We sell floor-care machines for flats and small houses, and want a round robot vacuum cleaner that also damp-mops hard floors.
Each robot is boxed with one spare drive-wheel unit, so that owners can keep it running.

1. Volume: 100,000 a year.
2. It passes under furniture with a 95 mm gap. The body is at most 365 mm across; soft bristles may reach further.
3. It weighs at most 3.0 kg with its battery, without water or the spare.
4. It vacuums and mops in the same run, and carries 0.47 kg of dust and water: at least 200 ml of dust and 350 ml of water.
5. It cleans for 90 minutes on a charge in ordinary use, and recharges within 8 hours.
6. It uses our present dock, which gives 19 V on two upward sprung contacts, 66 mm apart and 48 mm in from the robot's front edge.
7. Suction is at least 1,000 Pa with a clean filter. It sweeps at least 10 mm beyond the side of its body.
8. It drives at 0.25 m/s or more, and climbs rug edges and sills of 10 mm when full.
9. It stops at stair edges. It feels contact across its front, including furniture that is only just too low for it.
10. It stops wetting the floor when it stops moving.
11. The owner empties and fills it, clears hair from the floor brush and takes off the mop without tools. The battery may need a screwdriver.
12. The spare is for the left wheel. It goes in with hand tools and no soldering.
13. It works indoors, among hair, fine dust and damp.

---

**What the floor asks of it**

I start with the loads. I allow 2.6 kg for the robot and 0.47 kg for what it carries, so about 30 N stands on the floor. The hardest moment is a 10 mm sill with the robot full. In the worst case the two wheels carry nearly everything, 15 N each. A wheel of 35 mm radius on a 10 mm edge has a lever of √(35² − 25²) = 24.5 mm, so each wheel needs 15 × 0.0245 = 0.37 N m for a moment. On the flat the drives need far less, and I rate them at 0.25 N m with a 0.6 N m peak.

Height settles the navigation. A laser turret of some 20 mm on an 80 mm body would stand at 100 mm, and the gap is 95. I steer by wheel encoders instead, and keep the top flat.

**One box for dust and water**

Both jobs happen in one run, so dust and water have to ride together. I consider a flat tank under a dust box. The rear bay offers about 20,000 mm², so 350 ml is 18 mm deep. With a 2 mm floor between them, the dust floor would rise to 26 mm, above the mouth's lower edge at 22 mm. I therefore put the dust chamber in the middle and wrap the tank round it, in one bin that slides out to the rear. Under the filter's screen the chamber is about 127 × 52 × 35 mm, or 230 ml.

The mop lies under the same bin, so the water has a short way to go. A wick would be simpler, but it goes on dripping when the robot is parked. A peristaltic pump pinches its hose shut. It gives 5 ml/min, which would empty some 410 ml in 82 minutes, so it runs in bursts. A 0.4 mm orifice at each of the two drip holes shares the water between them.

**The wheel units**

A rigid wheel loses the floor when the nose rides up on a rug. Each wheel therefore sits on an arm that swings about a 3 mm pin, 70 mm away, and can drop 24 mm. A tension spring pulls at a hook 45 mm above the pin: 10.7 N × 45 / 68 gives 7 N at the tyre. Each wheel carries more than that, so in normal running the arm rests against the roof of its well.

The motor needs a reduction of about 56 to 1. Two spur stages would need 7.5 each. With a 12-tooth pinion at module 0.8, the last wheel would be 72 mm across, larger than the tyre. Four stages of 3.4 or less keep the largest wheel near 25 mm. The 5 W motor gives 9.5 mN m at 5,000 rpm; through 55.7 to 1 at about 80% that is 0.43 N m. At 80 rpm the tyre runs at 0.29 m/s.

At 0.37 N m the last mesh carries 33 N. Teeth 5 mm wide of module 0.8, with a form factor near 0.3, see about 28 MPa. At 0.6 N m it is 45 MPa. Acetal stands that, but it is about the limit of damp nylon, which the mating pinion is made of, so the bridge limits the current. Its 0.85 A still allows that 0.6 N m, so it must be set lower before release. On the sill the outer axle bush sees up to 70 N on 6 × 4 mm, or 3 MPa, which sintered bronze takes for short climbs.

The gears lie outboard of the tyre, and the motor lies ahead of it. That leaves the middle of the robot to the roller. The arm's pivot eye is cored with draft from both ends and then drilled straight over 22.5 mm, because a tapered bore would let the wheel lean.

**Roller, brushes and air**

The roller lies 25 mm behind the wheels' axle, straight in front of the bin's mouth. A motor inside it would save room, but the can is 27.7 mm across and the core only 22. It goes ahead of the roller, with spur gears of 7.1 to 1. Its 7 W at 7,500 rpm gives about 0.054 N m at the roller after losses, against the 0.04 I allow for drag. Three silicone blades and three bristle strips press 1 mm into the floor. A latched guard holds the roller in, so hair comes off without tools.

Two side brushes turn against each other and sweep towards the middle. Their tufts reach 79 mm from centres 98 mm off the middle line, which is 12 mm past the body.

The fan's impeller is 28 mm in radius. At 18,000 rpm its rim moves at 53 m/s, and ½ × 1.2 × 53² is about 1,700 Pa with no flow. Air passes the roller, the dust, the screen and the pleated filter, then a duct ahead of the bin, and leaves by a grille. Foam seals the mouth, the lid and the duct.

**Touch, edges and charge**

The bumper floats, 4 mm back and 3 mm to each side, on two leaf springs, and works two switches. It stands 2.5 mm above the shell, so it meets low furniture first. Four infrared sensors look down. The outer two run on the tyres' tracks, 92 mm ahead of the axle, which gives 0.3 s to stop.

Two nickel-plated brass plates lie flush in the belly beside the caster, where the dock's pins come up. Four 18650 cells give 14.4 V and 3.4 Ah. Cells of 2.6 Ah cost less, but their 37.4 Wh is 90 minutes at a mean of 25 W with nothing in reserve, and 72 minutes once a fifth of the capacity is gone. The larger ones have the same size, and I choose a type that can give the peak current. They sit ahead of the wheels to balance the bin. All drives at their peak draw 5.5 A, within the 6.3 A fuse, the 8 A pins and the 10 A switch. The pack's own limit is 5.5 A too, so it needs a higher rating or the drives a shared limit.

**Making it**

At 100,000 a year the plastic bodies are injection moulded, mostly in ABS, and I give their walls draft and keep slides few. Gears are acetal and nylon. Blades, roller core and guard lip have one section along their length, so they are extruded. Panels, seals and mop are die-cut from sheet. Motors, pump, sensors, bearings, pins and screws are bought.

**Putting it together and taking it apart**

Wheel units, roller unit, fan, caster and bin are built aside. Sensors, contacts, switches and side motors go into the chassis first, then caster, roller unit and fan. The wheel units go in from below, and their springs are stretched on with pliers. The main board, bin, top shell, bumper, battery, guard and brushes follow.

Slotted posts guide some of the looms. The ones to the wheels and the top have spare loops, so a wheel unit drops out, or the shell lifts 100 mm, before anything is unplugged. No two kinds of lead share a plug. Seen from below with the nose away, the left wheel lies on the right, so its parts are marked R. The spare is an R unit; it reuses the old spring and lead.

**Check against the brief**

1. Volume: the processes suit it; not costed.
2. Size: met. 82.5 mm high over the bumper (limit 95); 330 mm across, 333 with the bumper pushed aside (limit 365).
3. Mass: about 2.6 kg by estimate; to be weighed.
4. Capacity: the dust chamber has 230 ml, but 200 ml lying level stands 37 mm above the ground, across most of the mouth (22 to 38). If that blocks the flap in tests, the chamber must be wider, for which the tank has some 60 ml to spare; the screen, at 42 mm, leaves no room to raise the mouth. Water is about 410 ml by estimate; to be tested by filling.
5. Run: 49 Wh at a mean of 25 W is about 117 minutes with a new pack. With a fifth of its capacity gone, 14.4 × 3.4 × 0.8 = 39 Wh still lasts 94 minutes if the mean is no more than 25 W, which is to be measured on real floors. With all drives at their rating it draws 39 W, and a new pack lasts about 75 minutes. Charging at 0.6 A takes 5.7 h plus the final taper; to be tested.
6. Dock: met in plan; the plates' middles are 66 mm apart and 47.5 mm from the front, and each is 16 mm wide. They lie 10 mm up; the buyer has yet to give the pins' height.
7. Side reach: met with 12 mm. Suction: to be tested, since leaks and the filter take their share.
8. Speed: met with 0.29 m/s. Sill: the motor has the torque, but the plain axle is only pressed into its ABS hub, and needs a flat or knurl there. The tyre needs a grip near 1.0 from its lugs, and the bin hangs only 4.5 mm off the floor; to be tested, with a softer tyre if it slips.
9. Edges and contact: provided for; to be tested.
10. Water: the pump closes the line; drips from the wet mop are to be tested.
11. Owner's care: met. The bin has a latch, the guard snaps and the mop peels off; the battery door has two screws.
12. Spare: three screws, one plug and the spring. Reaching the spring from below is to be tried.
13. Hair and damp: the drum inside the hub and the sealed roller bearing keep hair out; to be tested. Against damp and fine dust the boards need a coating, which isn't in the model yet.

One more fault stays open. With dust and water full, I estimate the centre of mass 3 mm behind the wheels, so the mop carries the tail and the caster is almost unloaded. It passes as the water is used, but a full robot needs more weight in front: over 3.07 × 3 / 115 = 0.08 kg beside the caster, or a load carried further forward.

design.py (build123d, millimetres) builds the pieces and their assembly, and ends with product, the parts list, where each made piece names the folder of its shop programs. Its other words: bodies: what moves as one, the first standing still; joins: how the copies of a body hold; joints: a tree, each at 0 in the pose drawn; after: joints that move first; holds_by: the pair that keeps a setting, or hand, or load; stops: copies that meet at the end of a range; couples: gears, screws, belts and cables; followers: pushed along until they touch; rolls: how it runs on the floor; springs: their two ends; cables: drawn only; order: each copy with the way it comes from, and how far; show: about six seconds of the product at work; comes_out: pulls right out; along: threaded on before the wire is fixed; beside: lies by the product; limbs: a latch, tab or flap that bends as part of its piece; yearly: how many are made in a year; spec: the ratings, loads, sizes and flows of such a product; drives: what moves each axis; tools: tool points with their payload. Part 1 of 4:

FILE: design.py
"""Round vacuum and mop robot with two sprung wheel modules, a roller, two side brushes and a mixed bin."""
import functools
import math

from build123d import *


# ---------------------------------------------------------------- body (z up, the robot drives toward +y)
BODY_R, HEIGHT, WALL, BUMPER_WALL = 165, 80, 2.8, 2.2
DRAFT, STEEP = 0.7, 0.55                      # degrees; the second on deep walls and pins
BELLY_Z, BELLY_R = 10, 129                    # the flat of the underside
REBATE_R, REBATE_Z = 152, 17.5                # the belly climbs to the rebate of the bumper's ring
FLANGE_R, FLANGE_Z = 158.5, 22.5
BRUSH_AT, DISH_R, DISH_Z = (98, 93), 31.5, 17  # side brush and the dish that it sweeps in
SCREW_D, PILOT_D, CLEAR_D, BOSS_D, HEAD_ROOM = 2.6, 2.1, 2.9, 5.4, 5.6

# ---------------------------------------------------------------- wheel module
# The arm's own frame: origin on the axle in the tyre's outer face, x aft, y up, z outboard.
TYRE_X, PIVOT_Y, PIVOT_Z = 121, 63, 20        # the module's place in the robot
TYRE_R, TYRE_W, TYRE_BORE_R, LUG_ROOT_R, LUGS = 35, 16, 28.7, 32.5, 30
TYRE_RIB_R, TYRE_RIB_FREE, TYRE_RIB_W = 26.5, 2.3, 2  # the hub halves squeeze this rib by 13%
PIVOT = (-69.5, -7.2)
ARM_LENGTH = math.hypot(*PIVOT)
RIDE = math.degrees(math.asin((TYRE_R - PIVOT_Z) / ARM_LENGTH) - math.atan2(-PIVOT[1], -PIVOT[0]))
DROP, FOLDED = 20, 15                         # the arm's travel; its tilt when it is folded onto the loose bracket
STAGES = [(0.5, 12, 40), (0.6, 14, 39), (0.7, 12, 36), (0.8, 14, 28)]  # module, pinion, wheel: 55.7 to 1
SHIFT, BACKLASH = 0.3, 0.16                   # in modules
CENTRES = [m * (a + b) / 2 for m, a, b in STAGES]
TRAIN_ANGLE = 126
AXLE = (0, 0)
SHAFT_3 = (CENTRES[3] * math.cos(math.radians(TRAIN_ANGLE)), CENTRES[3] * math.sin(math.radians(TRAIN_ANGLE)))
SHAFT_2 = (SHAFT_3[0] - CENTRES[2], SHAFT_3[1])
SHAFT_1 = (SHAFT_2[0] - CENTRES[1], SHAFT_3[1])
MOTOR_AT = (SHAFT_1[0] - CENTRES[0], SHAFT_3[1])
CASE_Z, FLOOR_Z, SEAM_Z, LOW_TOP, HIGH_TOP, CASE_WALL = 2.5, 4.5, 14, 16.5, 19, 1.5
AXLE_LOBE, LOBE_3, LOBE_2, ARM_LOBE, MOTOR_LOBE = 15.5, 15.8, 9, 14.6, 12.8
DRUM_R, GUARD_R, GUARD_ANGLES, SLEEVE_R = 25.6, 38, (20, 160), 16.9
CASE_SCREWS = [(-14.5, -4), (8, 17), (-21.5, 28), (-51, 0.5)]
HOOK_X, HOOK_Y, HOOK_TOP = (-68, -64.5), (36, 39), 16.8
MOTOR_D, MOTOR_L, MOTOR_SHAFT_D, MOTOR_HOLES = 30, 47, 2.3, 16  # RS-395 can with its flux ring
AXLE_D, AXLE_FLAT, AXLE_ENDS, GROOVE_D, GROOVE_Z, GROOVE_W = 5.95, 1.8, (-13.5, 14.5), 4, 12.45, 0.9
FLAT_Z, OUTPUT_Z, OUTPUT_W = 6.4, 8, 5        # the output gear's hub and teeth
BUSH, BUSH_Z, BUSH_BOSS_R = (6, 10, 4), (-6, 2.2), 6.8
GEAR_PIN_Z, SHORT_PIN_Z, PIN_BOSS_Z, SHAFT_END = 2.6, 3.2, 6.3, 13.2  # floors on which the gear pins and the motor's shaft stop
EYE_END, EYE_D, PIVOT_PIN_L = -18, 3.1, 40    # the arm's pivot eye reaches inboard to here
SPARE_AT, SPARE_LEAN = (360, -190, 30.9), (-16.1, 24.4)
HUB_R, HUB_SINK, HUB_SCREW_R = 29.3, 0.2, 15  # the tyre is stretched 2% onto the hubs
BRACKET_WALL, PIN_D = 1.8, 3
BRACKET_PLAN = [(62.5, 20, 7), (99.5, 20, 1), (99.5, 33.5, 3), (138, 33.5, 1), (138, 24, 1), (170, 24), (170, 75), (62.5, 78.5, 5)]
BRACKET_SCREWS = [(91.4, 25.2, 18), (71.5, 73.5, FLANGE_Z + WALL), (145.5, 48, 26.7)]  # x, y and the height of the seat on the chassis

# ---------------------------------------------------------------- chassis
DECK_Z = FLANGE_Z + WALL                      # top of the flange
WELL_X, WELL_Y, WELL_TOP = (102.6, 143.8), (-47.6, 18), TYRE_R + GUARD_R  # its roof is the arm's upper stop
SPRING_X, SPRING_ANCHOR, SPRING_D, SPRING_WIRE = TYRE_X + 12.2, (-27, 69.5), 6.5, 0.75
BATTERY_Y, BATTERY = 79, (71, 38, 38)         # four 18650 cells, two by two, with their wrap and end cap
BATTERY_KEY, BATTERY_PAD = (8, 3), (56, 16, 2)  # offset and depth of the slot in the end cap; foam on the door, squeezed by 30%
BATTERY_Z, BATTERY_ROOF = BELLY_Z + 2 + 0.7 * BATTERY_PAD[2], 2
SOCKET_AT, SOCKET_PINS = (18, 79), (-4, 0, 4)  # sprung pins meet pads on top of the pack
DOOR, DOOR_SCREWS, DOOR_SINK = (94, 46), [(42.5, BATTERY_Y), (-42.5, BATTERY_Y)], 2.4
BOARD, BOARD_Y, BOARD_Z, BOARD_T = (104, 72), 86, 59.5, 1.6
BOARD_HOLES = [(x, y) for x in (-30, 30) for y in (-12, 12)]
CASTER_Y, CASTER_R, CASTER_RIM, CASTER_ROOF, TRAIL, CASTER_WHEEL_R, STEM_TOP = 128, 20, 27, 34.5, 8, 12, 54.5
CONTACT_AT, CONTACT_Z, CONTACT_T = (47, 117.5), 21, 0.4
CLIFF_R, CLIFF_ANGLES, CLIFF_Z = 145, (37, 76, 104, 143), 24.5  # the outer two look down on the tyres' tracks
HALL_AT, HALL_Z = (-52, 104.8), 20
SWITCH_AT, SWITCH_Z, SWITCH_HOLE = (41, 35.5), 16, (19.2, 13)
GUIDES = [(58.5, 33, 55, 0), (82, 110, 50, 90)]  # slotted posts that hold the looms: x, y, top and turn
SHELL_SCREWS, SHELL_SEAT = [(60, 121), (-60, 121), (131, -66), (-131, -66)], 62
GEARMOTOR_Z, GEARMOTOR_EARS, GEARMOTOR_CAN = 27, [(41, 0), (0, -14.5), (0, 14.5)], 24  # the rear ear stays unused
FENCE_R, FENCE_TOP = 155, 33                  # low wall behind the bumper

# ---------------------------------------------------------------- top and bumper
PLATE_R, PLATE_T, EDGE_R, SPLIT_Y = 148, 2, 9, -1
NOSE_R, SKIRT_Z = 158, 47                     # the shell's short skirt behind the bumper
ROOF_Z = HEIGHT - PLATE_T - WALL
OVAL_W, OVAL_ENDS, TRIM_W = 90, ((0, -59), (0, 69)), 3
LAMPS, PIPE_D = [(0, 70), (0, 83), (0, 97)], 3  # battery, Wi-Fi and start
TOUCH_Y, TOUCH, TOUCH_Z, TOUCH_HOLES = 85, (40, 46), 67.7, [(-15, 0), (15, 0)]
TOUCH_PLUG, WIFI_AT = (-8, -17.6), (52, 30)
EYE_R, EYE_ANGLES, EYE_Z = 141, (41, 90, 139), 66  # infrared eyes
BUMPER_LIP_R, BUMPER_Z, BUMPER_TOP = 149.5, 22.2, HEIGHT + 2.5
BUMP, SWAY = 4, 3                             # the bumper's travel, back and to each side
POST_X, POST_Y, CHEEK = (154.4, 159.4), 6, 35  # its forward stops, and the slope that centres it
RING_R, RING_ANGLES, RING_BOSS_TOP = 161.2, (33, 68, 112, 147), BUMPER_Z + 7.5
VISOR_X, VISOR_Z = 138, (51, 63)
LEAF_R, LEAF_ANGLES, LEAF_T, LEAF_Z = 149.5, (53, 97), 0.4, 34
BUMP_SWITCH_R, BUMP_SWITCH_ANGLES, BUMP_SWITCH_SKEW = 154, (40, 140), 4  # skewed, so that the lever's tip goes in by 2 mm

# ---------------------------------------------------------------- roller and fan
ROLLER_AT, ROLLER_R, CORE_R, CORE_L, CORE_BORE, PEG = (-30, 19), 20, 11, 144, 9, 5  # blades and bristles press 1 mm into the floor
ROLLER_BEARING, BEARING_Z, IDLE_BUSH = (10, 15, 4), 0.5, (3, 6, 6)
TUNNEL_X, TUNNEL_Y, TUNNEL_TOP = 78, (-57, -7), 42
TUNNEL_EARS, TUNNEL_SEAT = [(-68, 2), (28, 2), (-96.4, ROLLER_AT[0])], 20
DRIVE_EAR, DRIVE_EAR_Z, DRIVE_EAR_W = (85, -51), 24, 9  # the ear at the gearbox's end lies above the guard's hook
MOUTH_X, MOUTH_Z = 60, (22, 38)
SEAL_T, SEAL_GAP, SEAL_W = 3, 2.2, 2.5
FLAP_T, FLAP_ROOT, FLAP_OPEN = 0.5, 39, 70    # the air lifts the flap behind the bin's mouth
IDLER_TEETH, DRIVE_TEETH, TRAIN_ANGLES = 30, 30, (64, 12, -10)  # with the first stage, 7.1 to 1
ROLLER_MOTOR_D, ROLLER_MOTOR_L = 27.7, 38     # RS-385 can
HOOK_Z = TUNNEL_SEAT                          # ledges on which the guard latches
FAN_AT, SCROLL_AT, SCROLL_R, SCROLL_Z, IMPELLER_R, FAN_BLADES = (-12, 13), (-11, 9.5), 34, (43, 58), 28, 9
FAN_MOTOR_D, FAN_MOTOR_L = 28, 20
DUCT_X, DUCT_TOP, OUTLET_Z = 47, 70, (55, 61.4)

# ---------------------------------------------------------------- bin
BIN_Y, BIN_FRONT_X, BIN_CORNER, BIN_R, BIN_WALL = -60, 114, (124, -108), 164.5, 2
BIN_Z, TANK_TOP, BIN_DECK, BIN_TOP = 4.5, 53, 55, 63
RAIL_X = 101
PARTITION, BIN_RAMP = 2.9, (7, 5)             # inner walls at their foot; run and rise of the slope under the front
BIN_STEP, WING_R, WING_ANGLES, WING_Z = 0.9, 153.5, (-54, -35), 16.5  # the foot of the rear wall is set in, and runs on past both ends
TRAY = [(85, -55), (85, -113), (70, -130.5)]  # recess of the lid and the handle
LID = [(84.6, -60.05), (84.6, -88.3), (67.6, -88.3), (67.6, -113.8), (63, -118.4)]
LID_WALL, LID_TAB, SCOOP_R, SCOOP_Z = 1.6, (72.6, -107, -92), 17, 58.8  # a tab to lift it by at each end, and a scoop for the finger that lifts the handle
CATCH_Y, CATCH_ROOT, CATCH_BARB = -83, -71, 1  # the lid's two snap arms
HANDLE_INSIDE = [(73.9, -108.3), (63.3, -119.6)]
LID_HINGE, HANDLE_HINGE, HINGE_D = (-63.7, 59), (-92, 60), 3
LID_SEAL_T, LID_SEAL_Z = 1, BIN_DECK - 0.7    # squeezed by 30%
FILTER_X, FILTER_Y = 62, (-113, -71.5)
LATCH_X, LATCH_Y, LATCH_SHELF, LATCH_TRAVEL = 15.3, -148, 37, 3
LATCH_RAIL = (1.5, 2.4)                       # depth and width of the grooves that guide it
LATCH_SCREWS, LATCH_SPRING_Y = [(23, -141), (-23, -141)], -156.5
FILL_AT, PUMP_AT, PUMP_FLAT = (-101, -81), (101, -104), 8.6
PUMP_SCREWS = [(98, -68), (115.5, -101), (92, -124)]
NOZZLES, PLUG_X, PLUG_PINS = [(30, -123), (-30, -123)], 106, (2.2, -2.2)
HOSE_D, BARB_L, STEM_L, PORT_X, PORT_Z = 3, 5, 4, 3, BIN_DECK + 4  # silicone hose 3 x 2 on barbs
ORIFICE_D = 0.4                               # in the stems of tee and nipple: it shares the water between the drip holes
GROMMET_AT, GROMMET_NOTCH, GROMMET_HOLES = (TRAY[0][0] + PARTITION / 2, -75, 50), (11, 6.5), (-2.3, 2.3)
MOP_T, MOP_R, TAPE = 5, 138, (50, 16, 0.5)    # the bin's floor squeezes the felt by 10%; low-profile tape


# ================================================================ sketches and features
def polar(r, angle, about=(0, 0)):
    return (about[0] + r * math.cos(math.radians(angle)), about[1] + r * math.sin(math.radians(angle)))


def both(*spots):
    """The spots, and their images on the left side."""
    return [(side * x, *rest) for x, *rest in spots for side in (1, -1)]


def discs(r, *spots):
    with BuildSketch() as s:
        with Locations(*[tuple(p[:2]) for p in spots or [(0, 0)]]):
            Circle(r)
    return s.sketch


def outline(*corners):
    """A polygon; a third number rounds that corner."""
    points = [tuple(c[:2]) for c in corners]
    if sum(a[0] * b[1] - a[1] * b[0] for a, b in zip(points, points[1:] + points[:1])) < 0:
        points.reverse()
    with BuildSketch() as s:
        Polygon(*points, align=None)
        for c in corners:
            if len(c) > 2 and c[2]:
                fillet(s.vertices().sort_by_distance((c[0], c[1], 0))[0], c[2])
    return s.sketch


def slab(x0, x1, y0, y1, r=0):
    return outline((x0, y0, r), (x1, y0, r), (x1, y1, r), (x0, y1, r))


def bar(a, b, width):
    """A slot with round ends from a to b."""
    with BuildSketch() as s:
        SlotCenterPoint(((a[0] + b[0]) / 2, (a[1] + b[1]) / 2), tuple(b[:2]), width)
    return s.sketch


def strip(a, b, width):
    """A rectangle from a to b."""
    nx, ny = polar(width / 2, math.degrees(math.atan2(b[1] - a[1], b[0] - a[0])) + 90)
    return outline((a[0] + nx, a[1] + ny), (a[0] - nx, a[1] - ny), (b[0] - nx, b[1] - ny), (b[0] + nx, b[1] + ny))


def sector(r0, r1, a0, a1, about=(0, 0)):
    with BuildSketch() as s:
        with BuildLine():
            for r in (r0, r1):
                CenterArc(about, r, a0, a1 - a0)
            for a in (a0, a1):
                Line(polar(r0, a, about), polar(r1, a, about))
        make_face()
    return s.sketch


def paired(sketch):
    return sketch + sketch.mirror(Plane.YZ)


def prism(sketch, z0, z1, draft=DRAFT, on=Plane.XY):
    """The sketch, true to size at z0, drawn out to z1 and narrowing by the draft (widening, if that is negative)."""
    solids = []
    for face in sketch.faces():
        solid = Solid.extrude(Pos(0, 0, z0) * face, (0, 0, z1 - z0))
        if draft:
            sides = [f for f in solid.faces() if f.bounding_box().size.Z > abs(z1 - z0) / 2]
            solid = solid.draft(sides, Plane((0, 0, z0), z_dir=(0, 0, z1 - z0)), draft)
        solids.append(on.location * solid)
    return Part(solids)


def pad(sketch, z0, z1, draft=DRAFT, on=Plane.XY):
    add(prism(sketch, z0, z1, draft, on))


def pocket(sketch, z0, z1, draft=DRAFT, on=Plane.XY):
    add(prism(sketch, z0, z1, draft, on), mode=Mode.SUBTRACT)


def led_bore(r, mouth, end, *spots, lead_in=0.4, land=0, draft=STEEP):
    """Straight seats with a lead-in at their mouth. Given a land, only that length at the end is straight, and the rest has draft."""
    inward = math.copysign(1, end - mouth)
    neck = mouth + inward * lead_in
    flare = (abs(end - neck) - land) * math.tan(math.radians(draft)) if land else 0
    wall = [(r + flare, neck), *([(r, end - inward * land)] if land else []), (r, end)]
    for at in spots or [(0, 0)]:
        add(turned((0, mouth), (r + flare + lead_in, mouth), *wall, (0, end), at=at), mode=Mode.SUBTRACT)


def turned(*profile, at=(0, 0)):
    """A solid of revolution about z from (r, z) corners."""
    return Pos(*at) * Solid.revolve((Plane.XZ * outline(*profile)).face(), 360, Axis.Z)


def teeth(module, count, shift):
    """Involute spur teeth of 20 degrees, the first on +x."""
    pitch, alpha = module * count / 2, math.radians(20)
    base, tip, root = pitch * math.cos(alpha), pitch + module * (1 + shift), pitch - module * (1.25 - shift)

    def half(r):
        roll = math.acos(min(base / r, 1))
        return math.degrees((math.pi / 2 + 2 * shift * math.tan(alpha) - BACKLASH / 2) / count + math.tan(alpha) - alpha - math.tan(roll) + roll)

    edges = []
    for at in (360 * k / count for k in range(count)):
        edges += [Edge.make_three_point_arc(*[polar(r, at - half(r)) for r in (root, pitch, tip)]),
                  Edge.make_line(polar(tip, at - half(tip)), polar(tip, at + half(tip))),
                  Edge.make_three_point_arc(*[polar(r, at + half(r)) for r in (tip, pitch, root)]),
                  Edge.make_line(polar(root, at + half(root)), polar(root, at + 360 / count - half(root)))]
    return Sketch([Face(Wire(edges))])


def pinion_teeth(stage):
    return teeth(stage[0], stage[1], SHIFT)


def wheel_teeth(stage):
    return teeth(stage[0], stage[2], -SHIFT)


def meshed(turn, at, count, other_at, other_count):
    """How far a gear is turned when it meshes with one that is turned by turn."""
    line = math.degrees(math.atan2(other_at[1] - at[1], other_at[0] - at[0]))
    return line + 180 + 180 / other_count - (turn - line) * count / other_count


@functools.cache
def belly(up=0.0, inward=0.0):
    """All that lies above the robot's underside; up and inward give its inner face."""
    climb = (REBATE_Z - BELLY_Z) / (REBATE_R - BELLY_R)
    with BuildPart() as p:
        add(turned((0, BELLY_Z + up), (BELLY_R, BELLY_Z + up, 30), (REBATE_R - inward, REBATE_Z + up - inward * climb, 0 if up else 0.8),
                   (REBATE_R - inward + 0.1, FLANGE_Z + up), (BODY_R + 10, FLANGE_Z + up), (BODY_R + 10, HEIGHT + 10), (0, HEIGHT + 10)))
        for at in both(BRUSH_AT):
            add(turned((0, BELLY_Z - 3 + up), (DISH_R + 5, BELLY_Z - 3 + up), (DISH_R - 11.5, DISH_Z + up, 25), (0, DISH_Z + up), at=at), mode=Mode.SUBTRACT)
    return p.part


# ================================================================ wheel module
def arm_frame(hand, tilt=RIDE):
    """The arm in the robot. Hand 1 is the module marked R, which lies at -x."""
    return (Plane((-hand * TYRE_X, PIVOT_Y, PIVOT_Z), x_dir=(0, -hand, 0), z_dir=(-hand, 0, 0)).location
            * Rot(0, 0, hand * tilt) * Pos(-hand * PIVOT[0], -PIVOT[1], 0))


def lug_row(turn):
    pitch = 360 / LUGS
    corners = [(LUG_ROOT_R, -3.7), (TYRE_R, -2.1), (TYRE_R, 2.1), (LUG_ROOT_R, 3.7)]
    return outline(*[polar(r, turn + k * pitch + a) for k in range(LUGS) for r, a in corners])


def make_tyre():
    middle = -TYRE_W / 2
    with BuildPart() as p:
        pad(discs(TYRE_R), middle - 0.4, middle + 0.4, 0)
        pad(lug_row(180 / LUGS), middle + 0.4, 0)
        pad(lug_row(0), middle - 0.4, -TYRE_W)
        pocket(discs(TYRE_BORE_R), middle + TYRE_RIB_FREE / 2, 1, -DRAFT)
        pocket(discs(TYRE_BORE_R), middle - TYRE_RIB_FREE / 2, -TYRE_W - 1, -DRAFT)
        pocket(discs(TYRE_RIB_R), -TYRE_W, 0, 0)
    return p.part


HUB_SCREWS = [polar(HUB_SCREW_R, a) for a in (0, 120, 240)]
HUB_SEAT, HUB_WEB = -TYRE_W / 2 + TYRE_RIB_W / 2, 2


def make_inner_hub():
    rim, web = HUB_SEAT - TYRE_RIB_W, -TYRE_W + HUB_WEB
    with BuildPart() as p:
        add(turned((0, HUB_SINK - TYRE_W), (HUB_R + 0.1, HUB_SINK - TYRE_W), (HUB_R, rim), (TYRE_RIB_R - 0.1, rim), (TYRE_RIB_R - 0.1, HUB_SEAT),
                   (TYRE_RIB_R - 1.3, HUB_SEAT), (TYRE_RIB_R - 1.5, web, 0.6), (0, web)))
        pocket(discs(HUB_R - 1.5) - discs(TYRE_RIB_R - 0.2), -TYRE_W, rim - 1.7, 2)
        pad(discs(5.5), web, BUSH_Z[0] - 0.2)
        pad(discs(BOSS_D / 2, *HUB_SCREWS), web, HUB_SEAT)
        for a in range(30, 360, 60):
            pad(strip(polar(4, a), polar(TYRE_RIB_R - 1, a), 1.3), web, rim)
        led_bore(AXLE_D / 2 - 0.02, BUSH_Z[0] - 0.2, AXLE_ENDS[0], land=2.9)
        pilots(HUB_SCREWS, HUB_SEAT, web - 0.5)
    return p.part


def make_outer_hub():
    with BuildPart() as p:
        add(turned((BUSH_BOSS_R + 0.6, HUB_SEAT), (HUB_R, HUB_SEAT), (HUB_R + 0.1, -HUB_SINK), (27, -HUB_SINK), (26.8, HUB_SEAT + HUB_WEB, 0.6), (BUSH_BOSS_R + 0.6, HUB_SEAT + HUB_WEB)))
        pocket(discs(CLEAR_D / 2, *HUB_SCREWS), HUB_SEAT, 0, 0)
    return p.part


def flatted(r, flat):
    """A round with two opposite flats."""
    return discs(r) & slab(-r - 1, r + 1, -flat, flat)


def make_axle():
    low, high, r = *AXLE_ENDS, AXLE_D / 2
    with BuildPart() as p:
        add(turned((0, low), (r - 0.4, low), (r, low + 0.4), (r, GROOVE_Z), (GROOVE_D / 2, GROOVE_Z), (GROOVE_D / 2, GROOVE_Z + GROOVE_W),
                   (r, GROOVE_Z + GROOVE_W), (r, high - 0.4), (r - 0.4, high), (0, high)))
        pocket(slab(-4, 4, AXLE_FLAT, 4) + slab(-4, 4, -4, -AXLE_FLAT), FLAT_Z, high, 0)
    return p.part


def make_motor_pinion():
    with BuildPart() as p:
        pad(pinion_teeth(STAGES[0]), 9, 14, 0)
        led_bore(MOTOR_SHAFT_D / 2 - 0.02, 9, SHAFT_END, lead_in=0.3)
    return p.part


def make_first_gear():
    with BuildPart() as p:
        pad(pinion_teeth(STAGES[1]), 5, 9.8, 0)
        pad(wheel_teeth(STAGES[0]), 9.8, 13.4, 0)
        pocket(discs(7.8) - discs(2.6), 13.4, 11.8, 3)
        pocket(discs(2.6), 5, PIN_BOSS_Z + 0.2, 0)
        pocket(discs(1.08), 5, 13.4, 0)
    return p.part


def make_second_gear():
    with BuildPart() as p:
        pad(wheel_teeth(STAGES[1]), 5, 7.5, 0)
        pad(discs(5.45), 7.5, 9.4, 8)
        pad(pinion_teeth(STAGES[2]), 9.4, 17.2, 0)
        pocket(discs(9.2), 5, 6.4, 3)
        for end in (6.4, 17.2):
            pocket(discs(PIN_D / 2 + 0.06), 11, end, -STEEP)
    return p.part


def make_third_gear():
    with BuildPart() as p:
        pad(pinion_teeth(STAGES[3]), OUTPUT_Z, 13.4, 0)
        pad(wheel_teeth(STAGES[2]), 13.4, 17.2, 0)
        pocket(discs(9.8) - discs(3.4), 17.2, 15.4, 3)
        pocket(discs(PIN_D / 2 + 0.08), OUTPUT_Z, 17.2, 0)
    return p.part


def make_output_gear():
    top, seat = OUTPUT_Z + OUTPUT_W, GROOVE_Z - 0.05
    with BuildPart() as p:
        pad(wheel_teeth(STAGES[3]), OUTPUT_Z, top, 0)
        pad(discs(5), OUTPUT_Z, FLAT_Z, 0)
        pocket(discs(8), top, seat, 0)
        pocket(discs(8) - discs(5), seat, OUTPUT_Z + 2.2, 3)
        pocket(flatted(AXLE_D / 2 + 0.02, AXLE_FLAT + 0.02), FLAT_Z, seat, 0)
    return p.part


def case_plan(inset=0.0):
    return (discs(AXLE_LOBE - inset) + discs(LOBE_3 - inset, SHAFT_3) + bar(SHAFT_1, SHAFT_3, 2 * (ARM_LOBE - inset))
            + bar(MOTOR_AT, SHAFT_1, 2 * (MOTOR_LOBE - inset)))


MOTOR_SCREWS = [(MOTOR_AT[0], MOTOR_AT[1] + side * MOTOR_HOLES / 2) for side in (1, -1)]


def short_pin_seats(*spots):
    """The gear rests on the pad, and the boss reaches up into it without touching."""
    pad(discs(3.3, *spots), FLOOR_Z, 4.8, 0)
    pad(discs(2.1, *spots), 4.8, PIN_BOSS_Z, 0)
    led_bore(0.985, PIN_BOSS_Z, SHORT_PIN_Z, *spots, lead_in=0.3)


def under_barb():
    return prism(slab(HOOK_X[0] - 6, HOOK_X[0] + 0.2, HOOK_Y[0] - 0.5, HOOK_Y[1] + 2), SEAM_Z + 0.4, 0, -STEEP)


@functools.cache
def make_gear_case_r(drilled=True):
    post = slab(*HOOK_X, *HOOK_Y)
    web = strip(PIVOT, polar(SLEEVE_R - 1, math.degrees(math.atan2(PIVOT[1] - MOTOR_AT[1], PIVOT[0] - MOTOR_AT[0])), MOTOR_AT), 3)
    with BuildPart() as p:
        # floor, with the drum that reaches into the hub and the guard over the tyre
        pad(case_plan() + discs(3, *CASE_SCREWS) + sector(10, GUARD_R, *GUARD_ANGLES) + discs(SLEEVE_R, MOTOR_AT)
            + outline((HOOK_X[0], 18), (HOOK_X[0], HOOK_Y[1]), (HOOK_X[1], HOOK_Y[1]), (-56.5, 26)), CASE_Z, FLOOR_Z, 0)
        add(turned((0, CASE_Z), (DRUM_R - 2, CASE_Z), (DRUM_R - 1.6, -3), (DRUM_R - 0.1, -3), (DRUM_R, CASE_Z), (DRUM_R - 1, FLOOR_Z), (0, FLOOR_Z)))
        pad(sector(GUARD_R - 1.7, GUARD_R, *GUARD_ANGLES), CASE_Z, -9)
        # walls and screw posts
        pad(case_plan() - case_plan(CASE_WALL + 0.1), FLOOR_Z, SEAM_Z)
        pad(discs(BOSS_D / 2, *CASE_SCREWS), FLOOR_Z, SEAM_Z)
        # motor sleeve, longer over the top
        pad(discs(SLEEVE_R, MOTOR_AT) - discs(MOTOR_D / 2 + 0.1, MOTOR_AT), CASE_Z, -31, STEEP)
        pocket(sector(10, 20, 160, 350, MOTOR_AT), -32, -19, 2)
        # pivot eye; its bore is cored from both ends, then drilled straight
        pad(discs(3.6, PIVOT), CASE_Z, FLOOR_Z, 0)
        pad(discs(3.6, PIVOT), CASE_Z, EYE_END, STEEP)
        pad(web, CASE_Z, FLOOR_Z, 0)
        pad(web, CASE_Z, EYE_END, STEEP)
        for end in (FLOOR_Z, EYE_END):
            pocket(discs(1.2, PIVOT), (FLOOR_Z + EYE_END) / 2, end, -STEEP)
        if drilled:
            led_bore(EYE_D / 2, FLOOR_Z, EYE_END, PIVOT)
        # spring hook on two ribs
        pad(post, FLOOR_Z, HOOK_TOP)
        pad(slab(HOOK_X[0] - 2.3, HOOK_X[0] + 1, HOOK_Y[0] + 0.2, HOOK_Y[1] - 0.2), SEAM_Z + 0.4, HOOK_TOP, 0)
        pad(slab(HOOK_X[0], HOOK_X[0] + 1.4, 17, HOOK_Y[0] + 1), FLOOR_Z, 11)
        pad(strip((HOOK_X[1] - 1, HOOK_Y[0] + 1), (-58.3, 25.2), 1.4), FLOOR_Z, 8.5)
        add(under_barb(), mode=Mode.SUBTRACT)
        # seats of the two bushes and the gear pins
        outer = BUSH_Z[1] + BUSH[2]
        pad(discs(BUSH_BOSS_R), FLOOR_Z, outer)
        pad(discs(BUSH_BOSS_R), CASE_Z, BUSH_Z[0])
        led_bore(BUSH[1] / 2 - 0.04, outer, BUSH_Z[1], lead_in=0.3, land=2.8, draft=2)
        led_bore(BUSH[1] / 2 - 0.04, BUSH_Z[0], BUSH_Z[0] + BUSH[2], lead_in=0.3, land=2.8, draft=2)
        pocket(discs(4), BUSH_Z[0], outer, -STEEP)
        short_pin_seats(SHAFT_1)
        pad(discs(3, SHAFT_2, SHAFT_3), CASE_Z, 0.9, 0)
        for at, top in ((SHAFT_2, 6.2), (SHAFT_3, OUTPUT_Z - 0.1)):
            pad(discs(3, at), FLOOR_Z, top)
            led_bore(PIN_D / 2 - 0.02, top, GEAR_PIN_Z, at, lead_in=0.3)
        # the motor's face: pilot and two M2.5 screws
        pocket(discs(5.1, MOTOR_AT) + discs(1.4, *MOTOR_SCREWS), CASE_Z, FLOOR_Z, 0)
        pilots(CASE_SCREWS, SEAM_Z, FLOOR_Z + 0.5)
    return p.part


@functools.cache
def make_gear_cover_r():
    def crown(inset):
        return discs(AXLE_LOBE - inset) + discs(LOBE_3 - inset, SHAFT_3) + discs(LOBE_2 - inset, SHAFT_2)

    seat = SEAM_Z + CASE_WALL
    with BuildPart() as p:
        pad(case_plan(0.12) + discs(BOSS_D / 2, *CASE_SCREWS), SEAM_Z, LOW_TOP, 1)
        pad(crown(0.17), LOW_TOP, HIGH_TOP, 1)
        pad(discs(7.4, MOTOR_AT), LOW_TOP, LOW_TOP + 0.4, 0)
        pad(discs(2.9, MOTOR_AT), LOW_TOP + 0.4, LOW_TOP + 1, 10)
        pad(discs(2.9, SHAFT_2, SHAFT_3), HIGH_TOP, HIGH_TOP + 0.6, 10)
        pocket(case_plan(CASE_WALL + 0.1) - discs(4.3, *CASE_SCREWS), SEAM_Z, LOW_TOP - CASE_WALL, 0)
        pocket(crown(CASE_WALL + 0.2) - discs(4.3, *CASE_SCREWS), SEAM_Z, HIGH_TOP - CASE_WALL, 1)
        pad(discs(2.4, SHAFT_1), LOW_TOP - CASE_WALL, 13.6, 1)
        led_bore(1.03, 13.6, SHORT_PIN_Z + 12.1, SHAFT_1, lead_in=0.3)
        led_bore(PIN_D / 2 + 0.03, HIGH_TOP - CASE_WALL, GEAR_PIN_Z + 16.1, SHAFT_2, SHAFT_3, lead_in=0.3)
        pocket(discs(3.1, *CASE_SCREWS), seat, HIGH_TOP + 1, -1)
        pocket(discs(CLEAR_D / 2, *CASE_SCREWS), SEAM_Z, seat, 0)
    return p.part


def make_gear_case_l(drilled=True):
    with BuildPart() as p:
        add(mirror_of(make_gear_case_r, drilled))
    return p.part


def make_gear_cover_l():
    with BuildPart() as p:
        add(mirror_of(make_gear_cover_r))
    return p.part


def mirror_of(make, *words):
    return make(*words).mirror(Plane.YZ)


def bracket_plan(grow=0.0):
    return Sketch([Face(outline(*BRACKET_PLAN).wire().offset_2d(grow, kind=Kind.INTERSECTION))]) if grow else outline(*BRACKET_PLAN)


ACROSS = Plane.YZ  # sketches in (y, z), drawn out along x
STOP_Y = BRACKET_PLAN[2][1]
CHEEKS = (TYRE_X + EYE_END - 3.3, TYRE_X + FLOOR_Z + 0.3)
STOP_Z = PIVOT_Z + (SHAFT_3[1] - ARM_LOBE - PIVOT[1]) / math.cos(math.radians(DROP - RIDE)) - (PIVOT_Y - STOP_Y) * math.tan(math.radians(DROP - RIDE))


def pivot_bore():
    """Tight in both cheeks; the way in through the rim is free."""
    r, lead = PIN_D / 2 - 0.02, CHEEKS[1] + 4
    return ACROSS.location * turned((0, CHEEKS[0]), (r, CHEEKS[0]), (r, lead), (r + 0.12, lead + 0.4), (r + 0.12, 200), (0, 200), at=(PIVOT_Y, PIVOT_Z))


@functools.cache
def make_bracket_l():
    """A patch of the belly that carries the arm's pivot; it lies in the robot's frame."""
    top = FLANGE_Z + BRACKET_WALL
    plan = bracket_plan() & discs(FLANGE_R + 1.3) & outline((0, 0), (152, 0), (152, 23), (156.2, 28.5, 5), (158, 40), (147, 70), (140.5, 78.5), (0, 90))
    with BuildPart() as p:
        pad(plan, BELLY_Z - 0.5, top)
        add(prism(bracket_plan(-1.7), BELLY_Z, top + 1, -DRAFT) & belly(BRACKET_WALL, BRACKET_WALL), mode=Mode.SUBTRACT)
        add(belly(4, BRACKET_WALL + 0.3), mode=Mode.SUBTRACT)
        # the wall round the tyre's notch is the arm's lower stop
        pad(outline((97.9, 25), (99.4, 25), (99.4, STOP_Y + 0.1, 3), (137, STOP_Y + 0.1), (137, STOP_Y + 1.6), (97.9, STOP_Y + 1.6, 4.5)), BELLY_Z + 1, STOP_Z)
        # two cheeks beside the arm's eye, and a rib on which the pin stops
        for x in CHEEKS:
            pad(slab(x, x + 3, PIVOT_Y - 4.2, PIVOT_Y + 4.2), BELLY_Z + 1, PIVOT_Z + 3.6, STEEP)
        pad(slab(CHEEKS[0] - 1.4, CHEEKS[0] + 1, PIVOT_Y - 2.2, PIVOT_Y + 2.2), BELLY_Z + 1, PIVOT_Z + 2.6, STEEP)
        # the outer one takes the spring's pull, and a rib ties it to both rims
        add(prism(slab(x + 0.8, x + 2.2, STOP_Y + 0.8, 75.4), BELLY_Z + 1, PIVOT_Z + 1, STEEP) - belly(3.7, 3.7))
        for x, y, seat in BRACKET_SCREWS:
            pad(discs(HEAD_ROOM / 2 + 1.4, (x, y)), BELLY_Z, seat)
        add(belly(), mode=Mode.INTERSECT)
        for x, y, seat in BRACKET_SCREWS:
            pocket(discs(HEAD_ROOM / 2, (x, y)), seat - 2, BELLY_Z - 1, -DRAFT)
            pocket(discs(CLEAR_D / 2, (x, y)), seat - 2, seat, 0)
        add(pivot_bore(), mode=Mode.SUBTRACT)
    return p.part


def make_bracket_r():
    with BuildPart() as p:
        add(mirror_of(make_bracket_l))
    return p.part


ENCODER_Z, ENCODER_T, ENCODER_PLUG = CASE_Z - MOTOR_L - 0.6, 1.2, (2, 12.4)
TERMINAL_R, TAG_HOLE_D = 11.3, 2


def encoder_plan():
    return discs(14) + slab(-10, 10, 0, 18, 1.5)


def make_encoder_board():
    with BuildPart() as p:
        pad(encoder_plan(), 0, ENCODER_T, 0)
        pocket(discs(2.5) + discs(TAG_HOLE_D / 2, (TERMINAL_R, 0), (-TERMINAL_R, 0)), 0, ENCODER_T, 0)
    return p.part


# ================================================================ chassis, top and bumper
def posts(spots, foot, top):
    """Screw bosses from foot to top, still solid and widening toward the foot."""
    pad(discs(BOSS_D / 2, *spots), top, foot, -STEEP)


def pilots(spots, mouth, end):
    pocket(discs(PILOT_D / 2 + 0.03, *spots), mouth, end, STEEP)


def inset(sketch, by):
    return Sketch([Face(sketch.wire().offset_2d(-by, kind=Kind.INTERSECTION))])


def symmetric(*corners):
    """A polygon from its right half."""
    return outline(*corners, *[(-x, *rest) for x, *rest in reversed(corners)])


def bin_sides(grow):
    """The wedge between the bin's slanted ends."""
    slope = (BIN_CORNER[0] - BIN_FRONT_X) / (BIN_Y - BIN_CORNER[1])
    return symmetric((BIN_FRONT_X + grow * (1 - slope), BIN_Y + grow), (BIN_FRONT_X + grow + 120 * slope, BIN_Y - 120))


UNDER = BELLY_Z - 1
FAN_EARS = [polar(SCROLL_R + 4.2, a, SCROLL_AT) for a in (42, 138, -42)]
GEARMOTOR_SCREWS = both(*[(BRUSH_AT[0] - x, BRUSH_AT[1] - y) for x, y in GEARMOTOR_EARS[:2]])
CLIFF_SCREWS = [polar(CLIFF_R - 8, a) for a in CLIFF_ANGLES]
BOARD_SCREWS = [(x, BOARD_Y + y) for x, y in BOARD_HOLES]
LEAF_SCREWS = [polar(LEAF_R, a) for a in LEAF_ANGLES]
RING_SCREWS = [polar(RING_R, a) for a in RING_ANGLES]
DROP_SWITCH_AT, ARM_TOP = (BRACKET_SCREWS[0][0], 22.3), DECK_Z + 6.8


def tangent(r, angle):
    """A frame at that radius and angle, y outward."""
    return Pos(*polar(r, angle)) * Rot(0, 0, angle - 90)


BUMP_SEATS = [tangent(BUMP_SWITCH_R, a) * Rot(0, 0, side * BUMP_SWITCH_SKEW) for a, side in zip(BUMP_SWITCH_ANGLES, (1, -1))]


def well_plan(grow):
    return paired(slab(WELL_X[0] - grow, WELL_X[1] + grow, WELL_Y[0] - grow, WELL_Y[1] + (0 if grow else 6)))


@functools.cache
def chassis_openings():
    """What is open from below and breaks out sideways: the modules' openings, the mouth, and room for the bin's wings."""
    module = bracket_plan(0.45) + slab(BRACKET_PLAN[1][0] - 1, WELL_X[1], BRACKET_PLAN[0][1] - 0.45, STOP_Y + 4)
    return [prism(paired(module), UNDER, DECK_Z, STEEP),
            prism(discs(HEAD_ROOM / 2 + 1.7, *both(BRACKET_SCREWS[2])), DECK_Z - 1, BRACKET_SCREWS[2][2], 0),
            prism(slab(-MOUTH_X - 6.3, MOUTH_X + 6.3, BIN_Y - 1, BIN_Y + 4), UNDER, MOUTH_Z[1] + 3, STEEP),
            prism(paired(sector(WING_R - 0.6, BODY_R + 5, WING_ANGLES[0], WING_ANGLES[1] + 0.3)), UNDER, DECK_Z, STEEP)]


def guard_rebate(grow=0.0):
    """Room for the front edge of the roller's guard."""
    return prism(slab(-92.6 - grow, TUNNEL_X + 1 + grow, TUNNEL_Y[1] - grow, TUNNEL_Y[1] + 6 + grow), UNDER, BELLY_Z + 1.2 + grow, 0)


def anchor_windows():
    """They leave a barb behind each spring's peg."""
    y, z = SPRING_ANCHOR
    return prism(paired(slab(SPRING_X - 2.1, SPRING_X + 2.1, y - 9, y - 3.1)), z - 2, WELL_TOP + 4, -STEEP)


@functools.cache
def make_chassis():
    floor, wells = BELLY_Z + WALL, SHELL_SCREWS
    pocket_x, pocket_y, pocket_top = BATTERY[0] / 2 + 1, BATTERY[1] / 2 + 0.8, BATTERY_Z + BATTERY[2]
    battery = lambda grow: slab(-pocket_x - grow, pocket_x + grow, BATTERY_Y - pocket_y - grow, BATTERY_Y + pocket_y + grow, 1.5 + grow)
    door = lambda grow: slab(-DOOR[0] / 2 - grow, DOOR[0] / 2 + grow, BATTERY_Y - DOOR[1] / 2 - grow, BATTERY_Y + DOOR[1] / 2 + grow, 4 + grow)
    key = slab(pocket_x - 0.3 - BATTERY_KEY[1], pocket_x + 1, BATTERY_Y + BATTERY_KEY[0] - 1, BATTERY_Y + BATTERY_KEY[0] + 1)
    rocker = lambda grow: Pos(*SWITCH_AT) * slab(*[side * (size / 2 + grow) for size in SWITCH_HOLE for side in (-1, 1)])
    rear, front, outer = BRACKET_SCREWS
    with BuildPart() as p:
        pad(discs(FLANGE_R) + (discs(BODY_R) & slab(-200, 200, -200, SPLIT_Y)) + slab(-POST_X[1], POST_X[1], -5, 9), UNDER, DECK_Z, 0)
        add(belly(WALL, WALL), mode=Mode.SUBTRACT)
        # housings that are open from below
        pad(well_plan(WALL), UNDER, WELL_TOP + 2, STEEP)
        pad(door(WALL + 0.2) + rocker(4.2), UNDER, floor + 2, STEEP)
        pad(discs(6.2, *DOOR_SCREWS), UNDER, floor + 3.8, STEEP)
        pad(rocker(4), UNDER, SWITCH_Z + 1.6, STEEP)
        pad(battery(WALL), UNDER, pocket_top + BATTERY_ROOF, STEEP)
        for r, top in ((CASTER_R + 3.6, CASTER_RIM + 1.5 + WALL), (9.3, CASTER_ROOF + WALL), (5.2, STEM_TOP)):
            pad(discs(r, (0, CASTER_Y)), UNDER, top, STEEP)
        pad(discs(5.5, *wells), UNDER, SHELL_SEAT, STEEP)
        pad(discs(5.3, *FAN_EARS[:2]), UNDER, SCROLL_Z[0], STEEP)
        # the bin's bay and its rails
        pad((bin_sides(2.8) - bin_sides(0.4)) & discs(BODY_R - 3), UNDER, BIN_TOP + 1, STEEP)
        pad(paired(slab(RAIL_X, RAIL_X + 2, -112, BIN_Y + 1)), UNDER, DECK_Z, STEEP)
        # fence behind the bumper; its ends are the bumper's forward stops, and their cheeks centre it
        pad((discs(FENCE_R + 2.2) - discs(FENCE_R)) & slab(-200, 200, POST_Y + 0.5, 200), DECK_Z, FENCE_TOP, STEEP)
        corner = (POST_X[0], POST_Y)
        tip = polar(4.5, 180 + CHEEK, corner)
        pad(paired(outline(tip, corner, (POST_X[1] - 0.1, POST_Y), (POST_X[1] - 0.1, POST_Y + 2.2), (corner[0] - 0.7, POST_Y + 2.2), polar(2.2, 90 + CHEEK, tip))), DECK_Z - 1, FENCE_TOP, STEEP)
        for a in LEAF_ANGLES:  # keeps the bumper's spring from turning
            pad(tangent(LEAF_R, a) * slab(5.1, 6.5, -4, 6.5), LEAF_Z + 1.2, UNDER, -STEEP)
        for seat in BUMP_SEATS:
            pad(seat * slab(-6, 6, -1.3, 2), DECK_Z - 1, FENCE_TOP, STEEP)
            pad(seat * slab(-1, 1, 0, 5.9), FLANGE_Z + 1, FENCE_TOP, STEEP)  # takes a slanting blow before the switch's case does
            pad(seat * discs(0.95, (-3.25, 0), (3.25, 0)), FENCE_TOP, FENCE_TOP + 3, 0)
        # arms that carry the wheel modules
        pad(paired(slab(rear[0] - 6, WELL_X[0] - 1, DROP_SWITCH_AT[1] - 1.4, DROP_SWITCH_AT[1] + 1.4)), DECK_Z, ARM_TOP, STEEP)
        pad(paired(slab(WELL_X[0] - WALL, WELL_X[0], WELL_Y[1] - 2, DROP_SWITCH_AT[1] + 1.4) + strip(front, (front[0] - 16, front[1]), 2.4)), UNDER, ARM_TOP, STEEP)
        pad(discs(BOSS_D / 2, *both(rear, front)), DECK_Z, ARM_TOP, STEEP)
        pad(discs(0.95, *both(*[(DROP_SWITCH_AT[0] + x, DROP_SWITCH_AT[1]) for x in (-3.25, 3.25)])), ARM_TOP, ARM_TOP + 3, 0)
        pad(discs(BOSS_D / 2 + 0.2, *both(outer)), outer[2], FENCE_TOP + 0.5, STEEP)
        # floor ribs, and the guides of the looms
        pad(paired(slab(56, 57.6, 0, 70)) + slab(-57, 57, 20, 21.6) + slab(-57, 57, 49, 50.6), UNDER, floor + 5, STEEP)
        for x, y, top, turn in both(*GUIDES):
            at = Pos(x, y) * Rot(0, 0, turn)
            pad(at * slab(-2.9, 2.9, -0.7, 0.7), top, UNDER, -STEEP)
            pocket(at * slab(-1.5, 1.5, -2, 2), top, top - 8)
        # screw bosses
        standing = [(GEARMOTOR_SCREWS, GEARMOTOR_Z), (CLIFF_SCREWS, CLIFF_Z), (both(CONTACT_AT), CONTACT_Z), ([HALL_AT], HALL_Z),
                    (TUNNEL_EARS, TUNNEL_SEAT), ([DRIVE_EAR], DRIVE_EAR_Z), (LEAF_SCREWS, LEAF_Z), (DOOR_SCREWS, floor + 10)]
        for spots, top in standing:
            posts(spots, UNDER, top)
        posts(BOARD_SCREWS, pocket_top + 1, BOARD_Z)
        add(belly(), mode=Mode.INTERSECT)
        # their hollows
        pocket(well_plan(0), UNDER, WELL_TOP, STEEP)
        add(chassis_openings(), mode=Mode.SUBTRACT)
        pad(discs(BOSS_D / 2 - 0.1, *both(rear)), DECK_Z, rear[2], STEEP)
        pocket(door(0.2), UNDER, BELLY_Z + 2, 0)
        pocket(discs(4.3, *DOOR_SCREWS), BELLY_Z + 2, BELLY_Z + 2 + DOOR_SINK, 0)
        pocket(battery(0) - key, UNDER, pocket_top, STEEP)
        pocket(rocker(2), UNDER, SWITCH_Z, STEEP)
        pocket(rocker(0), SWITCH_Z, SWITCH_Z + 2, 0)
        pocket(discs(CASTER_R + 1.2, (0, CASTER_Y)), UNDER, CASTER_RIM + 1.5, STEEP)
        pocket(discs(6.5, (0, CASTER_Y)), UNDER, CASTER_ROOF, STEEP)
        pocket(discs(2.58, (0, CASTER_Y)), CASTER_ROOF, STEM_TOP, -STEEP)
        pocket(discs(3.7, *wells), UNDER, SHELL_SEAT - 2, STEEP)
        pocket(discs(3.5, *FAN_EARS[:2]), UNDER, SCROLL_Z[0] - 2, STEEP)
        pocket(discs(CLEAR_D / 2, *wells, *FAN_EARS[:2]), UNDER, SHELL_SEAT, 0)
        # openings through the floor: bin, roller, side brushes, charging plates, cliff sensors
        pocket(slab(-RAIL_X, RAIL_X, -200, BIN_Y + 0.4), UNDER, DECK_Z + 1, 0)
        hooks = [at * slab(-4.5, 4.5, 0, 6) for at in GUARD_HOOKS[:2]]  # the guard tilts and slides forward off its ledges
        ledge = Pos(*DRIVE_EAR) * slab(-3.3, 20, -20, DRIVE_EAR_W / 2, 2)  # carries the boss of the housing's ear
        pocket(slab(-92.6, 93.4, TUNNEL_Y[0] - 0.2, TUNNEL_Y[1] + 2.9) + hooks - ledge, UNDER, floor + 0.1, 0)
        add(guard_rebate(), mode=Mode.SUBTRACT)
        pocket(discs(4.5, *both(BRUSH_AT)) + paired(slab(CONTACT_AT[0] - 22.3, CONTACT_AT[0] - 5, CONTACT_AT[1] - 8.3, CONTACT_AT[1] + 8.3)), UNDER, DISH_Z + WALL + 1, 0)
        for a in CLIFF_ANGLES:
            pocket(tangent(CLIFF_R, a) * slab(-8.2, 8.2, -3.7, 3.7, 1.2), UNDER, CLIFF_Z, 0)
        # notches for the bumper's bosses, the duct and the tank's plug; the battery socket's hole and the springs' pegs
        for x, y in RING_SCREWS:
            r = BOSS_D / 2 - 0.1
            pocket(slab(x - r - SWAY - 0.1, x + r + SWAY + 0.1, y - r - BUMP - 0.05, y + 12, r), FLANGE_Z, FENCE_TOP + 1, -STEEP)
        pocket(slab(-DUCT_X - 3.5, DUCT_X + 3.5, BIN_Y - 1, BIN_Y + 4), OUTLET_Z[0] - 4.5, BIN_TOP + 2, -STEEP)
        pocket(slab(PLUG_X - 5, PLUG_X + 5, BIN_Y - 1, BIN_Y + 4), BIN_DECK, BIN_TOP + 2, -STEEP)
        pocket(Pos(*SOCKET_AT) * slab(-7.5, 7.5, -4, 4, 1), pocket_top - 1, pocket_top + BATTERY_ROOF + 1, 0)
        pad(paired(slab(SPRING_X - 1.8, SPRING_X + 1.8, SPRING_ANCHOR[0] - 4.6, SPRING_ANCHOR[0])), WELL_TOP, SPRING_ANCHOR[1] - 3.5, STEEP)
        add(anchor_windows(), mode=Mode.SUBTRACT)
        # pilot holes
        for spots, top in standing[:-1]:
            for spot in spots:
                pilots([spot], top, min(top - 6.8, belly_height(spot) + WALL))
        pilots(DOOR_SCREWS, BELLY_Z + 2 + DOOR_SINK, floor + 8.5)
        pilots(BOARD_SCREWS, BOARD_Z, pocket_top + 1)
        pilots(both(rear), rear[2], rear[2] + 6.8)
        pilots(both(front), front[2], FENCE_TOP)
        pilots(both(outer), outer[2], FENCE_TOP + 1)
    return p.part


def belly_height(spot):
    return min(point.Z for point, _ in belly().solid().find_intersection_points(Axis((*spot, 0), (0, 0, 1))))


def make_battery_door():
    screws = [(x, 0) for x, _ in DOOR_SCREWS]
    with BuildPart() as p:
        pad(slab(-DOOR[0] / 2, DOOR[0] / 2, -DOOR[1] / 2, DOOR[1] / 2, 4), 0, 2, 0)
        pad(discs(4.1, *screws), 2, 2 + DOOR_SINK, 0)
        pocket(discs(HEAD_ROOM / 2, *screws), 0, DOOR_SINK, 0)
        pocket(discs(CLEAR_D / 2, *screws), DOOR_SINK, 2 + DOOR_SINK, 0)
    return p.part


def make_battery_pad():
    """Firm foam that holds the pack up against the roof of its pocket."""
    length, width, thickness = BATTERY_PAD
    with BuildPart() as p:
        pad(slab(-length / 2, length / 2, -width / 2, width / 2, 2), 0, thickness, 0)
    return p.part


def make_charging_plate():
    """A Z of strip: the foot on z = 0 round its screw, the pad flush with the belly."""
    t, drop = CONTACT_T, BELLY_Z - CONTACT_Z
    with BuildPart() as p:
        pad(outline((4.5, 0), (-5.4, 0, t), (-5.4, drop, 2 * t), (-22, drop), (-22, drop + t), (-5.4 - t, drop + t, t), (-5.4 - t, t, 2 * t), (4.5, t)), -8, 8, 0, Plane.XZ)
        pocket(discs(CLEAR_D / 2), 0, t, 0)
    return p.part

def rim(r, top, edge, foot, inner=0.0):
    """Corners of a rounded shoulder of radius r that falls with draft to foot."""
    return [(r - (top - foot) * math.tan(math.radians(STEEP)), top, edge), (r, foot), (inner, foot)]


@functools.cache
def shell_openings():
    """Notches in the skirt: the bin's bay, the short front, the eyes and the exhaust grille."""
    grille = [prism(tangent(BODY_R - 1, a) * slab(-1.5, 1.5, -3, 3), DECK_Z - 1, 42, STEEP) for a in range(192, 216, 2)]
    eyes = [prism(tangent(EYE_R + 16, a) * slab(-8, 8, -4, 6), 46, EYE_Z - 1, STEEP) for a in EYE_ANGLES]
    return [prism(discs(NOSE_R + 0.3), DECK_Z - 1, SKIRT_Z, STEEP), prism(bin_sides(0.9) & slab(-200, 200, -200, -90), DECK_Z - 1, BIN_TOP + 2.6, STEEP), *eyes, *grille]


def behind(y):
    return prism(slab(-200, 200, -200, y), DECK_Z - 1, HEIGHT + 1, STEEP)


EYE_SCREWS = [polar(EYE_R, a) for a in EYE_ANGLES]
TOUCH_SCREWS = [(x, TOUCH_Y + y) for x, y in TOUCH_HOLES]


@functools.cache
def make_top_shell():
    seat, nose = HEIGHT - PLATE_T, NOSE_R
    with BuildPart() as p:
        add(turned((0, seat), (PLATE_R + 0.4, seat), (PLATE_R + 0.5, HEIGHT), *rim(BODY_R, HEIGHT, EDGE_R, DECK_Z)) & behind(SPLIT_Y))
        add(turned((0, seat), (PLATE_R + 0.4, seat), (PLATE_R + 0.5, HEIGHT), *rim(nose, HEIGHT, 6, SKIRT_Z - 1)) - behind(SPLIT_Y))
        add(turned((0, ROOF_Z), (PLATE_R + 2, ROOF_Z), (PLATE_R + 3, HEIGHT - WALL), *rim(nose - 2, HEIGHT - WALL, 4, DECK_Z - 1)), mode=Mode.SUBTRACT)
        add(turned((PLATE_R - 1, ROOF_Z), (PLATE_R + 2, ROOF_Z), (PLATE_R + 3, HEIGHT - WALL), *rim(BODY_R - WALL, HEIGHT - WALL, EDGE_R - WALL, DECK_Z - 1, PLATE_R - 1))
            & behind(SPLIT_Y - WALL), mode=Mode.SUBTRACT)
        add(shell_openings(), mode=Mode.SUBTRACT)
        # the rib that the bin's latch catches, ribs under the plate, two that wedge the bin's lid onto its seal, and bosses
        pad(slab(-16, 16, LATCH_Y - 5.1, LATCH_Y - 3.25), BIN_TOP + 2.6, HEIGHT - WALL + 0.5, -STEEP)
        pad(paired(slab(63, 64.3, -128, 112) + slab(92, 93.3, -108, 108)) + slab(-93, 93, -76, -74.7) + slab(-93, 93, 50, 51.3), ROOF_Z, ROOF_Z - 2.6, 0)
        wedge = outline((-114, BIN_TOP + 2.2), (-106, BIN_TOP + 0.05), (-90, BIN_TOP + 0.05), (-90, ROOF_Z), (-114, ROOF_Z))
        add(prism(paired(slab(44, 45.6, -113, -94)), ROOF_Z, BIN_TOP - 1, STEEP) & prism(wedge, -50, 50, 0, ACROSS))
        for spots, mouth in ((SHELL_SCREWS, SHELL_SEAT), (EYE_SCREWS, EYE_Z), ([*TOUCH_SCREWS, WIFI_AT], TOUCH_Z + BOARD_T)):
            posts(spots, ROOF_Z + 0.5, mouth)
            pilots(spots, mouth, ROOF_Z + 1.1)
        pocket(discs(4, *LAMPS), ROOF_Z - 1, HEIGHT, 0)
    return p.part


def make_gloss_plate():
    with BuildPart() as p:
        pad(discs(PLATE_R) - bar(*OVAL_ENDS, OVAL_W + 0.3), 0, PLATE_T, 0)
    return p.part


def make_oval_trim():
    with BuildPart() as p:
        pad(bar(*OVAL_ENDS, OVAL_W) - bar(*OVAL_ENDS, OVAL_W - 2 * TRIM_W), 0, PLATE_T + 0.4, 0)
        fillet(p.edges().group_by(Axis.Z)[-1], 0.6)
    return p.part


def make_oval_panel():
    with BuildPart() as p:
        pad(bar(*OVAL_ENDS, OVAL_W - 2 * TRIM_W - 0.3), 0, PLATE_T, 0)
        pocket(discs(PIPE_D / 2 - 0.02, *LAMPS), 0, PLATE_T, 0)  # round windows for the lit signs
    return p.part


FORWARD = Plane((0, 0, 0), x_dir=(-1, 0, 0), z_dir=(0, 1, 0))  # sketches in (-x, z), drawn out along y


def bumper_skin(less):
    return turned((0, BUMPER_TOP - less), *rim(BODY_R - less, BUMPER_TOP - less, EDGE_R - less, BUMPER_Z - 0.5 * bool(less)))


def visor_window(less=0.0):
    return prism(slab(-VISOR_X + less, VISOR_X - less, VISOR_Z[0] + less, VISOR_Z[1] - less), 70, 200, -STEEP, FORWARD)


def behind_bumper():
    return prism(slab(-200, 200, -200, SPLIT_Y + BUMP + 0.6), BUMPER_Z - 1, BUMPER_TOP + 1, -STEEP)


@functools.cache
def make_bumper():
    with BuildPart() as p:
        add(bumper_skin(0))
        add(bumper_skin(BUMPER_WALL), mode=Mode.SUBTRACT)
        # ribs that hook behind the chassis' fence, and bosses for the ring
        corner = (POST_X[0] + 0.1, POST_Y - 0.05)
        tip = polar(2.2, 180 + CHEEK, corner)
        add(prism(paired(outline(corner, tip, (tip[0], 0), (BODY_R + 2, 0), (BODY_R + 2, corner[1]))), DECK_Z + 0.5, FENCE_TOP, -STEEP) & bumper_skin(1))
        pad(discs(BOSS_D / 2 - 0.1, *RING_SCREWS), BUMPER_Z, RING_BOSS_TOP, -STEEP)
        pocket(discs(BUMPER_LIP_R), BUMPER_TOP - 4, BUMPER_TOP + 1, 0)
        add(behind_bumper(), mode=Mode.SUBTRACT)
        add(visor_window(), mode=Mode.SUBTRACT)
        pilots(RING_SCREWS, BUMPER_Z, BUMPER_Z + 8)
    return p.part


def make_visor():
    """It lies on its back, with the robot's y along z."""
    with BuildPart() as p:
        add(FORWARD.location.inverse() * ((bumper_skin(0) - bumper_skin(BUMPER_WALL)) & visor_window(0.1)))
    return p.part


def make_retaining_ring():
    with BuildPart() as p:
        pad(sector(REBATE_R + BUMP + 0.4, BODY_R - 0.2, RING_ANGLES[0] - 4, RING_ANGLES[-1] + 4), 0, 2, 0)
        pocket(discs(CLEAR_D / 2, *RING_SCREWS), 0, 2, 0)
    return p.part


LEAF_ROOT, LEAF_LENGTH, LEAF_KINK, LEAF_W, LEAF_BEND_R = 9, 33.1, 3, 6, 2.4
LEAF_TIP = polar(LEAF_LENGTH, 180 - LEAF_KINK, (-LEAF_ROOT, 5.5))


def make_bumper_spring():
    """A foot round its screw, and an upright blade that runs out to the bumper."""
    t, r, y = LEAF_T, LEAF_BEND_R, 5.5
    nx, ny = polar(t, 90 - LEAF_KINK)
    with BuildPart() as p:
        pad(outline((-4, 0), (y + t, 0, r + t), (y + t, 4), (y, 4), (y, t, r), (-4, t)), -5, 5, 0, ACROSS)
        pad(outline((5, y), (-LEAF_ROOT, y, r + t), LEAF_TIP, (LEAF_TIP[0] + nx, LEAF_TIP[1] + ny), (-LEAF_ROOT + nx / 2, y + t, r), (5, y + t)), 3.5, 3.5 + LEAF_W, 0)
        pocket(discs(CLEAR_D / 2), 0, t, 0)
    return p.part


# ================================================================ caster and side brush
FORK_TOP, FORK_Z, FORK_FLAT_R, FORK_RAMP = CASTER_ROOF - 1.5, 3, 10.6, 35  # a sill of 15 mm meets the ramp
FORK_CHEEK, CASTER_PIN_L = 10.8, 20
STEM_GROOVE_Z = STEM_TOP + 0.15               # for a DIN 6799 clip, as on the axles
LAND_R, LAND_RISE = 3.2, 0.4                  # the collar bears on a narrow land; land and stem run in silicone grease


def fork_hull(less):
    """A bowl about the stem, whose underside climbs all round from the roller."""
    reach = CASTER_R + TRAIL + 5
    cone = turned((0, FORK_Z + less), (FORK_FLAT_R - less / 3, FORK_Z + less), (reach, FORK_Z + 1.22 * less + (reach - FORK_FLAT_R) * math.tan(math.radians(FORK_RAMP))),
                  (reach, FORK_TOP), (0, FORK_TOP), at=(0, -TRAIL))
    return prism(discs(CASTER_R - less), CASTER_RIM, 0) & cone


def fork_slot(grow=0.0):
    return prism(slab(-7.4 - grow, 7.4 + grow, -CASTER_R - 5, CASTER_WHEEL_R - TRAIL + 0.8 + grow), 0, CASTER_RIM - 2 + 1.2 * grow, STEEP)


def fork_bore():
    """The pin goes in through the bowl's side, and stops in the far cheek."""
    r, end = PIN_D / 2 - 0.02, FORK_CHEEK - CASTER_PIN_L
    return ACROSS.location * turned((0, end), (r, end), (r, FORK_CHEEK - 0.6), (r + 0.4, FORK_CHEEK - 0.2), (r + 0.4, 60), (0, 60), at=(-TRAIL, CASTER_WHEEL_R))
